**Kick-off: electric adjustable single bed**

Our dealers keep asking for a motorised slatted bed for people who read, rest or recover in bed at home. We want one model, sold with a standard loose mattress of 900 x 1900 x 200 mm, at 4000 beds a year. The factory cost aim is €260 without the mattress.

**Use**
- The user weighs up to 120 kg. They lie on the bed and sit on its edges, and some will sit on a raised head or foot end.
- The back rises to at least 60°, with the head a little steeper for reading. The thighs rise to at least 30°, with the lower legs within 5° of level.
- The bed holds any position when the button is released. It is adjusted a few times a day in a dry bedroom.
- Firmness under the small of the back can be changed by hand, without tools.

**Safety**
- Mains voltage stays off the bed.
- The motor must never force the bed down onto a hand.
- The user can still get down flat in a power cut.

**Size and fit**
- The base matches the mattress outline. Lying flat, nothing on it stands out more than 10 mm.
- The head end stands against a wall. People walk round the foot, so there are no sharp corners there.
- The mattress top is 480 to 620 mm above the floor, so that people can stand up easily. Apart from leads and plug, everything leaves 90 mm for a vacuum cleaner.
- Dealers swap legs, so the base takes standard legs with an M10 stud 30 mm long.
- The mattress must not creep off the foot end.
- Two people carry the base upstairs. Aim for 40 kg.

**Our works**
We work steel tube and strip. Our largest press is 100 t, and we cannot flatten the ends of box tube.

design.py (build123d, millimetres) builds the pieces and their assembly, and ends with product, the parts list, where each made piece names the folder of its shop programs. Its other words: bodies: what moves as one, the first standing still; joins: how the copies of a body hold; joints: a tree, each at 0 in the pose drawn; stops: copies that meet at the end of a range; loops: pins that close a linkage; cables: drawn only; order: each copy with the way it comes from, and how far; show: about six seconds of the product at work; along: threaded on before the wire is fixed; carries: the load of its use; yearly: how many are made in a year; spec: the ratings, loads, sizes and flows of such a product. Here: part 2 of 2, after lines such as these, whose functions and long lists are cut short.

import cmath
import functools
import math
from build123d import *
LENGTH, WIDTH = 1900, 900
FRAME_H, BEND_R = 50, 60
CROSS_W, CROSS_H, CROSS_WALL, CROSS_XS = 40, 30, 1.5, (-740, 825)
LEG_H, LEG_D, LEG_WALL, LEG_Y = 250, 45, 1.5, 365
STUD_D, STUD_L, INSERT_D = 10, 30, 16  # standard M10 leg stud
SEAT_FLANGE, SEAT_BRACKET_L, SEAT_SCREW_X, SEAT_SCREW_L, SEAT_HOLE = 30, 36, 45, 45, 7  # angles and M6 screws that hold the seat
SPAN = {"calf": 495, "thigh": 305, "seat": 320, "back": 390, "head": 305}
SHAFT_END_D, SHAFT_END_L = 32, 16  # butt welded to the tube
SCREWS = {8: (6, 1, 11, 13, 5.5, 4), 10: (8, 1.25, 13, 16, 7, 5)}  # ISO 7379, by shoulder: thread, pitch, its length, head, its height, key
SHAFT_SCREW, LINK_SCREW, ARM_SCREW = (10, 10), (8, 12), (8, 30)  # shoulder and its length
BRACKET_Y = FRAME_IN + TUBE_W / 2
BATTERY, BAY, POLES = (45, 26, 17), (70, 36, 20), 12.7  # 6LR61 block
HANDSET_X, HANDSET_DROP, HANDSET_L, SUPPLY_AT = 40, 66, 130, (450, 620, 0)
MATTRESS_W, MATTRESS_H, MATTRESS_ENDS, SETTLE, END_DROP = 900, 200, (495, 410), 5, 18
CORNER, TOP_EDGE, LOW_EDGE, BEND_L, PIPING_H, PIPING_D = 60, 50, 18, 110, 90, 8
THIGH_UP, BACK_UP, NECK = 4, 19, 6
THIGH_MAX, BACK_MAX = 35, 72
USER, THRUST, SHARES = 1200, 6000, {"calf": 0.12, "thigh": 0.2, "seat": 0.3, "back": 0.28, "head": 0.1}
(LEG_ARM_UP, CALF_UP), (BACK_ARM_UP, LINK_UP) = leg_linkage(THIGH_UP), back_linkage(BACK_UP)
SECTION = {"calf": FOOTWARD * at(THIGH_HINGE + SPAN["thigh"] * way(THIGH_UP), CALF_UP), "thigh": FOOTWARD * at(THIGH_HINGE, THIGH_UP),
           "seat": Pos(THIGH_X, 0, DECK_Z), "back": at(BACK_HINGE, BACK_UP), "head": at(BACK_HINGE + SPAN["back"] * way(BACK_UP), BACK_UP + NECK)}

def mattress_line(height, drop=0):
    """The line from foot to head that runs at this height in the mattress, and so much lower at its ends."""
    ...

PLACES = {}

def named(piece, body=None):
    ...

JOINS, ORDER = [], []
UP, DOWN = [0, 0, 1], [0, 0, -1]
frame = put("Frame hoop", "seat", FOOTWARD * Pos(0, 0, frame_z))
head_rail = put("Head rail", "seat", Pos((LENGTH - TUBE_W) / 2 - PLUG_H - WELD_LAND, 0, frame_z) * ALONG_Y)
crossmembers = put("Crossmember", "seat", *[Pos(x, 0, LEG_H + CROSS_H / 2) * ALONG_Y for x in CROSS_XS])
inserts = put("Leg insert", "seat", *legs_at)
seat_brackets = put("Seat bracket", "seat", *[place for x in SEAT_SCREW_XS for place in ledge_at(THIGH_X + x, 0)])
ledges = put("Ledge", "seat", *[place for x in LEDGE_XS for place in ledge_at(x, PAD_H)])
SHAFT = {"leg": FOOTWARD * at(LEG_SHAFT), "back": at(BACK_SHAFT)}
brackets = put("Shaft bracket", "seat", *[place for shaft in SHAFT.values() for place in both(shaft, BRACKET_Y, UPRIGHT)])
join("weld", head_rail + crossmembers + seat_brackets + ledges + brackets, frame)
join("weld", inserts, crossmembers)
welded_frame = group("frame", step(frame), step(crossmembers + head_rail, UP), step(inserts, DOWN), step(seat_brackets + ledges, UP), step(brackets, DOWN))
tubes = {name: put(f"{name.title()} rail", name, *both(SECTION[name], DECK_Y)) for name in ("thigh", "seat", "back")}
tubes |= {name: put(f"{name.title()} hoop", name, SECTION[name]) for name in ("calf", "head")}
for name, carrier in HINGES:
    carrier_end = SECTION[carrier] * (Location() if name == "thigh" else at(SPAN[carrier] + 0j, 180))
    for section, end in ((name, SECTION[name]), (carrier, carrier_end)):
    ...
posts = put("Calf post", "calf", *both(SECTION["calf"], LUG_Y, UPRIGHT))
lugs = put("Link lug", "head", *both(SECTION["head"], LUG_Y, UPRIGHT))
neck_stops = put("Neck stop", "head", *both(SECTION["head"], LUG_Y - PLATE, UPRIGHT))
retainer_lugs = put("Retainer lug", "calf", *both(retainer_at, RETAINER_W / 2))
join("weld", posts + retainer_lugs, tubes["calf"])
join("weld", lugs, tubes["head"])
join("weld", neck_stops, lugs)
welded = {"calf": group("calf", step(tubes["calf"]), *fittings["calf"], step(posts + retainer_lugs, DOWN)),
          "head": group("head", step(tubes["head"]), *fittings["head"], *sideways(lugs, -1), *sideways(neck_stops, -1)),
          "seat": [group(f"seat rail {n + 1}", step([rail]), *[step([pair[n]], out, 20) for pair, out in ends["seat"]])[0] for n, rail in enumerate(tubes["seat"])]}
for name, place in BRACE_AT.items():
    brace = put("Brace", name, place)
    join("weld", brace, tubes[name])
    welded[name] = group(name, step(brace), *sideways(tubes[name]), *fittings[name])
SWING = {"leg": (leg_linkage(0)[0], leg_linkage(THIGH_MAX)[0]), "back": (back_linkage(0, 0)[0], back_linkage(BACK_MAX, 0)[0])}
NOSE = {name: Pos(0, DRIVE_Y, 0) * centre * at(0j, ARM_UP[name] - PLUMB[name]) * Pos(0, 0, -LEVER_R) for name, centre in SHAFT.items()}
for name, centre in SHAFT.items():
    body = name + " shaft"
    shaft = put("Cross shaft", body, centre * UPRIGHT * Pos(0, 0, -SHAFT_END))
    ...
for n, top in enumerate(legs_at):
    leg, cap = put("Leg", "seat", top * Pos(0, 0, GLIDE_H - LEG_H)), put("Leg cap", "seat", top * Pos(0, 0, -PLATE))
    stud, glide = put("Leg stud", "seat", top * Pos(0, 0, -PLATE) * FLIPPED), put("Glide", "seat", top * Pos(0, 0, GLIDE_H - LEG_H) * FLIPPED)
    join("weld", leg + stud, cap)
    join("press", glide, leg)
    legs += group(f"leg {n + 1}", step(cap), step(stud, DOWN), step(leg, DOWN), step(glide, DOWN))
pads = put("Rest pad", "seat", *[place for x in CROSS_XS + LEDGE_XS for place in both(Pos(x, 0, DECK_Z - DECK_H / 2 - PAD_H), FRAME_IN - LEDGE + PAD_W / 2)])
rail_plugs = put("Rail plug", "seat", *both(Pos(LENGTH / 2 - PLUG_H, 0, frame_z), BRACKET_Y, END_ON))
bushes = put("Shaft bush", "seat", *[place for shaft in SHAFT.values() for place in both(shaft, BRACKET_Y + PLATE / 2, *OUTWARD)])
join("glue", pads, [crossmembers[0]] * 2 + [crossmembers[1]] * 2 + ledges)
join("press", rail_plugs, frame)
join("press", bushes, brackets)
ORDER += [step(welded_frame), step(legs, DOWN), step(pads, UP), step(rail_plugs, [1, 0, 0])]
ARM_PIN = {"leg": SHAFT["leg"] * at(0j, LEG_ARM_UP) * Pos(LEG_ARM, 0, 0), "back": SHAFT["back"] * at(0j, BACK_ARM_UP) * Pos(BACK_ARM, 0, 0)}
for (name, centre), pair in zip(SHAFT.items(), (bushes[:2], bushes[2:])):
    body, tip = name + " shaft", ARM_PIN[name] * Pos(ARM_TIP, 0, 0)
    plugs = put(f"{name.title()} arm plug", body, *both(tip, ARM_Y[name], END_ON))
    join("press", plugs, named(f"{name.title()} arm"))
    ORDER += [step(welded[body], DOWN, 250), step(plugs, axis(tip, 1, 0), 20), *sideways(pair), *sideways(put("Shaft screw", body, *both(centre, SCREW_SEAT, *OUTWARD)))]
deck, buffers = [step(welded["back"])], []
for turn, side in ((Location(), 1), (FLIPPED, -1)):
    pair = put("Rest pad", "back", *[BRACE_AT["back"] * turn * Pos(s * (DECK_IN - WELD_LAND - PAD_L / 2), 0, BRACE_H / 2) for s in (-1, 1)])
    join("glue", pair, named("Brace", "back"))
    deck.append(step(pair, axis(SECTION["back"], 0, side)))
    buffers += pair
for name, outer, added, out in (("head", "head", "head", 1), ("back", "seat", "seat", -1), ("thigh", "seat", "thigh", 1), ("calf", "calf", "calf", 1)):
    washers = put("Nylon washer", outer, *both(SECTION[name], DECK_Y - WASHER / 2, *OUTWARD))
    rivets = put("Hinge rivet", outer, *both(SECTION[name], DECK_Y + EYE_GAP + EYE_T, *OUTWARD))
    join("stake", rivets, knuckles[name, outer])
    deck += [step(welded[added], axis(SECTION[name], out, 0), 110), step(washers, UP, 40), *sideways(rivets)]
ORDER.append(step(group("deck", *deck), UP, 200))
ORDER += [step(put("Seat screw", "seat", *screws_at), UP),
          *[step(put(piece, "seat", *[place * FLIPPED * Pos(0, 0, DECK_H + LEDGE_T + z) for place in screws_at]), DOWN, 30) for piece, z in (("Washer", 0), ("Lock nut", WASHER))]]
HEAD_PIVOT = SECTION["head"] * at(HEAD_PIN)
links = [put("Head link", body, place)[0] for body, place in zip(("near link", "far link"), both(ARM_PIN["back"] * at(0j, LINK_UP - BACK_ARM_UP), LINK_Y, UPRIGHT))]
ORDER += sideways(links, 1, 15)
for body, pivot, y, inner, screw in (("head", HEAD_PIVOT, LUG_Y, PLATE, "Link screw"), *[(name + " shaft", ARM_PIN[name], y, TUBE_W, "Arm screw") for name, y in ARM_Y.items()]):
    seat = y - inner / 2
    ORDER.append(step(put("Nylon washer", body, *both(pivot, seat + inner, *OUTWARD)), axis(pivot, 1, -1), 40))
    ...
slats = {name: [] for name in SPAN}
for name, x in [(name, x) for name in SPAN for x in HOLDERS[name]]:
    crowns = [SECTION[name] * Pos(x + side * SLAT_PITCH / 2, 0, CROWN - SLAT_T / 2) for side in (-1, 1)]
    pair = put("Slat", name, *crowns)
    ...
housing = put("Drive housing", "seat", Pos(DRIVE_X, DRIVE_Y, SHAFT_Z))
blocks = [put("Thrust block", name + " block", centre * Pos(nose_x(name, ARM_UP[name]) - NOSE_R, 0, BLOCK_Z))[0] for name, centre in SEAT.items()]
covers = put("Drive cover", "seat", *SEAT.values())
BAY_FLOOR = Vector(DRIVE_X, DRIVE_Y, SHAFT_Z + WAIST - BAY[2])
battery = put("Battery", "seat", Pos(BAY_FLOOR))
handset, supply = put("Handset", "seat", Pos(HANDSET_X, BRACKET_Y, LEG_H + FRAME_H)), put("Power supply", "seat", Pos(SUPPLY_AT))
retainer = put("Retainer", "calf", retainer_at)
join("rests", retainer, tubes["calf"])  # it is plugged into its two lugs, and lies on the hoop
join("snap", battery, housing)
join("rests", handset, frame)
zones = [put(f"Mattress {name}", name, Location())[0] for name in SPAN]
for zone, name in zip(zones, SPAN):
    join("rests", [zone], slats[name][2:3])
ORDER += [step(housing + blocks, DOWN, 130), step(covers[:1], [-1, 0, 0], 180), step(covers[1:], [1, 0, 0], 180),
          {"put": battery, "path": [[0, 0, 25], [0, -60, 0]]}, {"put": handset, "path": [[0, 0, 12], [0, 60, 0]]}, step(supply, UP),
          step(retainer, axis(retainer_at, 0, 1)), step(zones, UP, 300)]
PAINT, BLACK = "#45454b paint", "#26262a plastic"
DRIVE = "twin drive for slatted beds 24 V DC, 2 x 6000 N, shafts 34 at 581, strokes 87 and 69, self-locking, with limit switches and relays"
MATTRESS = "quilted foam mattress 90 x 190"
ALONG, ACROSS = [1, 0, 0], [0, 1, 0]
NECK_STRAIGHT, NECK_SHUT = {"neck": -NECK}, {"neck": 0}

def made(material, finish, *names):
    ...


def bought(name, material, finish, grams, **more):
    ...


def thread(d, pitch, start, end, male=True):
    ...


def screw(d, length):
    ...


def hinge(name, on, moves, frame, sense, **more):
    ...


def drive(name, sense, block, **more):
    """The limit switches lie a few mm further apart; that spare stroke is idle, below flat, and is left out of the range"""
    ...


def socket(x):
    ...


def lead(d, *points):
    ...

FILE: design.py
def piping():
    line, y, r = mattress_line(PIPING_H), MATTRESS_W / 2 + 1, CORNER + 1
    marks = [("calf", CORNER), ("calf", 390), ("thigh", 570), ("thigh", 720), ("seat", 870), ("seat", 990), ("back", 1190), ("back", 1390),
             ("head", 1540), ("head", line.length - CORNER)]
    side = [(body, line @ (d / line.length), line % (d / line.length)) for body, d in marks]
    run = lambda s: [[body, tuple(p + (0, -s * y, 0)), tuple(s * t)] for body, p, t in side[::s]]
    end = lambda s, body, p, t: [[body, tuple(p + s * r * t + (0, s * k * (y - r), 0)), [0, s, 0]] for k in (-1, 1)]
    return run(1) + end(1, *side[-1]) + run(-1) + end(-1, *side[0]) + run(1)[:1]


product = {
    "name": "Electric adjustable slatted bed 90 x 190",
    "yearly": 4000,
    "pieces": {
        **made("mild steel S235", PAINT, "Frame hoop", "Head rail", "Crossmember", "Leg insert", "Ledge", "Seat bracket", "Shaft bracket", "Leg", "Leg cap", "Calf hoop", "Thigh rail",
               "Seat rail", "Back rail", "Head hoop", "Knuckle", "Brace", "Calf post", "Link lug", "Neck stop", "Shaft end", "Head link", "Retainer lug"),
        **made("structural steel S355", PAINT, "Cross shaft", "Drive lever", "Leg arm", "Back arm"),
        **made("steel C45", PAINT, "Retainer"),
        **made("mild steel S235", "steel", "Lever shoe"),
        **made("TPE", BLACK, "Slat holder", "Slider"),
        **made("beech", "beech", "Slat", "Under-slat"),
        "Leg stud": bought("weld screw M10 x 30, unplated", "mild steel S235", "steel", 30, threads=thread(STUD_D, 1.5, -2, -STUD_L)),
        "Glide": bought("ribbed tube end plug for tube dia. 45 x 1-2.5", "polyethylene", BLACK, 9),
        "Rail plug": bought("ribbed tube end plug for tube 50 x 20 x 1-2", "polyethylene", "#45454b plastic", 5),
        "Leg arm plug": bought("ribbed tube end plug for tube 30 x 20 x 1-2", "polyethylene", "#45454b plastic", 3),
        "Back arm plug": bought("ribbed tube end plug for tube 40 x 20 x 1-2", "polyethylene", "#45454b plastic", 4),
        "Rest pad": bought("self-adhesive polyurethane pad 30 x 16 x 3, 95 Shore A", "TPU", "black rubber", 2),
        "Hinge rivet": bought("semi-tubular rivet 8 x 19, oval head, steel, grips 14.4", "zinc steel", "zinc steel", 8, set=True),
        "Seat screw": {"bought": f"ISO7380 M6x{SEAT_SCREW_L}"},
        "Shaft bush": bought("flanged plain bush 10 x 12 x 7, flange 18, plastic", "filled pa6 with solid lubricant", "dark grey plastic", 0.4),
        "Shaft screw": screw(*SHAFT_SCREW),  # set with thread lock
        "Link screw": screw(*LINK_SCREW), "Arm screw": screw(*ARM_SCREW),
        "Nylon washer": {"bought": "NYLON M8"}, "Washer": {"bought": "ISO7089 M6"}, "Lock nut": {"bought": "ISO7040 M6"},
        "Drive housing": bought(DRIVE, "PA6-GF30", BLACK, 4200), "Thrust block": bought(DRIVE, "acetal (POM)", "white plastic", 60),
        "Drive cover": bought(DRIVE, "PA6-GF30", BLACK, 60),
        "Battery": bought("alkaline battery 9 V, 6LR61", "steel", "black paint", 46),
        "Handset": bought("wired six-button handset of the twin drive, with hook", "ABS", BLACK, 130),
        "Power supply": bought("plug-in power supply 230 V to 24 V, 3 A, 72 W, class II, with fuse and thermal cut-out", "black plastic", BLACK, 300),
        **{f"Mattress {name}": bought(MATTRESS, "foam", "white fabric", 8 * span, prop=True) for name, span in SPAN.items()},
    },
    "bodies": {body: [copy for piece in PLACES for copy in named(piece, body)]
               for body in ("seat", "thigh", "calf", "back", "head", "leg shaft", "back shaft", "near link", "far link", "leg block", "back block")},
    "joins": JOINS,

    "joints": [
        drive("leg", -1, blocks[0]),
        hinge("leg shaft", "seat", "leg shaft", SHAFT["leg"], 1, range=[arm - LEG_ARM_UP for arm in SWING["leg"]]),
        hinge("thigh", "seat", "thigh", SECTION["thigh"], 1, range=[-THIGH_UP, THIGH_MAX - THIGH_UP]),
        hinge("knee", "thigh", "calf", SECTION["calf"], 1),
        drive("back", 1, blocks[1], after=NECK_STRAIGHT),
        hinge("back shaft", "seat", "back shaft", SHAFT["back"], -1, range=[arm - BACK_ARM_UP for arm in SWING["back"]], after=NECK_STRAIGHT),
        hinge("back", "seat", "back", SECTION["back"], -1, range=[-BACK_UP, BACK_MAX - BACK_UP], after=NECK_STRAIGHT),
        # The neck swings freely in its forks: the weight on the back keeps it on the upper jaws
        hinge("neck", "back", "head", SECTION["head"], -1, range=[-NECK, 0], holds_by="load"),
        *[hinge(link, "back shaft", link, ARM_PIN["back"], -1) for link in ("near link", "far link")],
    ],
    "stops": [{"joint": "neck", "at": 0, "between": [neck_stops[0], buffers[0]]}],
    "loops": [{"between": ["calf", "leg shaft"], "at": tuple(ARM_PIN["leg"].position), "axis": ACROSS},
              *[{"between": [link, "head"], "at": tuple(HEAD_PIVOT.position), "axis": ACROSS} for link in ("near link", "far link")],
              *[{"type": "slot", "between": [name + " block", name + " shaft"], "at": tuple(nose.position), "axis": ACROSS, "along": UP} for name, nose in NOSE.items()]],
    "cables": [
        {"d": PIPING_D, "finish": "#c8102e fabric", "through": piping()},
        # Handset and supply plug into the drive; their leads are about 2 m long, and are drawn short
        lead(5, (socket(20), ACROSS), ([HANDSET_X, 370, 50], ACROSS), ([HANDSET_X, BRACKET_Y, LEG_H + FRAME_H - HANDSET_DROP - HANDSET_L], UP)),
        lead(5, (socket(-20), ACROSS), ([-60, 420, 3], [1, 1, 0]), (tuple(Vector(SUPPLY_AT) + (-50, 0, 20)), ALONG)),
        # The battery's two leads end in a snap cap; drawn straight to its poles
        *[lead(1.4, *[(tuple(BAY_FLOOR + (x, y, BATTERY[2] / 2)), ALONG) for x in (BATTERY[0] / 2 + 3, BAY[0] / 2)]) for y in (-POLES / 2, POLES / 2)],
    ],
    "order": ORDER,
    "carries": [{"on": slats[name], "newtons": share * USER} for name, share in SHARES.items()],
    "spec": {"size": [LENGTH, None, None], "volts": 24, "watts": 72, "mates": [[inserts[0], "M10"]],
             # the user's moment about each hinge, in N mm
             "work": [{"drive": "back drive", "by": "motor", "rated": THRUST, "out": "back", "travel": BACK_MAX, "newtons": 130000},
                      {"drive": "leg drive", "by": "motor", "rated": THRUST, "out": "thigh", "travel": THIGH_MAX, "newtons": 80000}]},
    "show": [{"move": {"back drive": 56, **NECK_SHUT}, "seconds": 1.5}, {"move": {"leg drive": 48}, "seconds": 1.5},
             {"move": {"back drive": -22, "leg drive": -7.5, **NECK_SHUT}, "seconds": 2}, {"move": {"back drive": 0, "leg drive": 0, **NECK_SHUT}, "seconds": 1}],
}

for piece, d, pitch, depth in (("Leg insert", STUD_D, 1.5, CROSS_H), ("Shaft end", *SCREWS[SHAFT_SCREW[0]][:2], SHAFT_END_L)):
    product["pieces"][piece]["threads"] = thread(d, pitch, 0, depth, male=False)
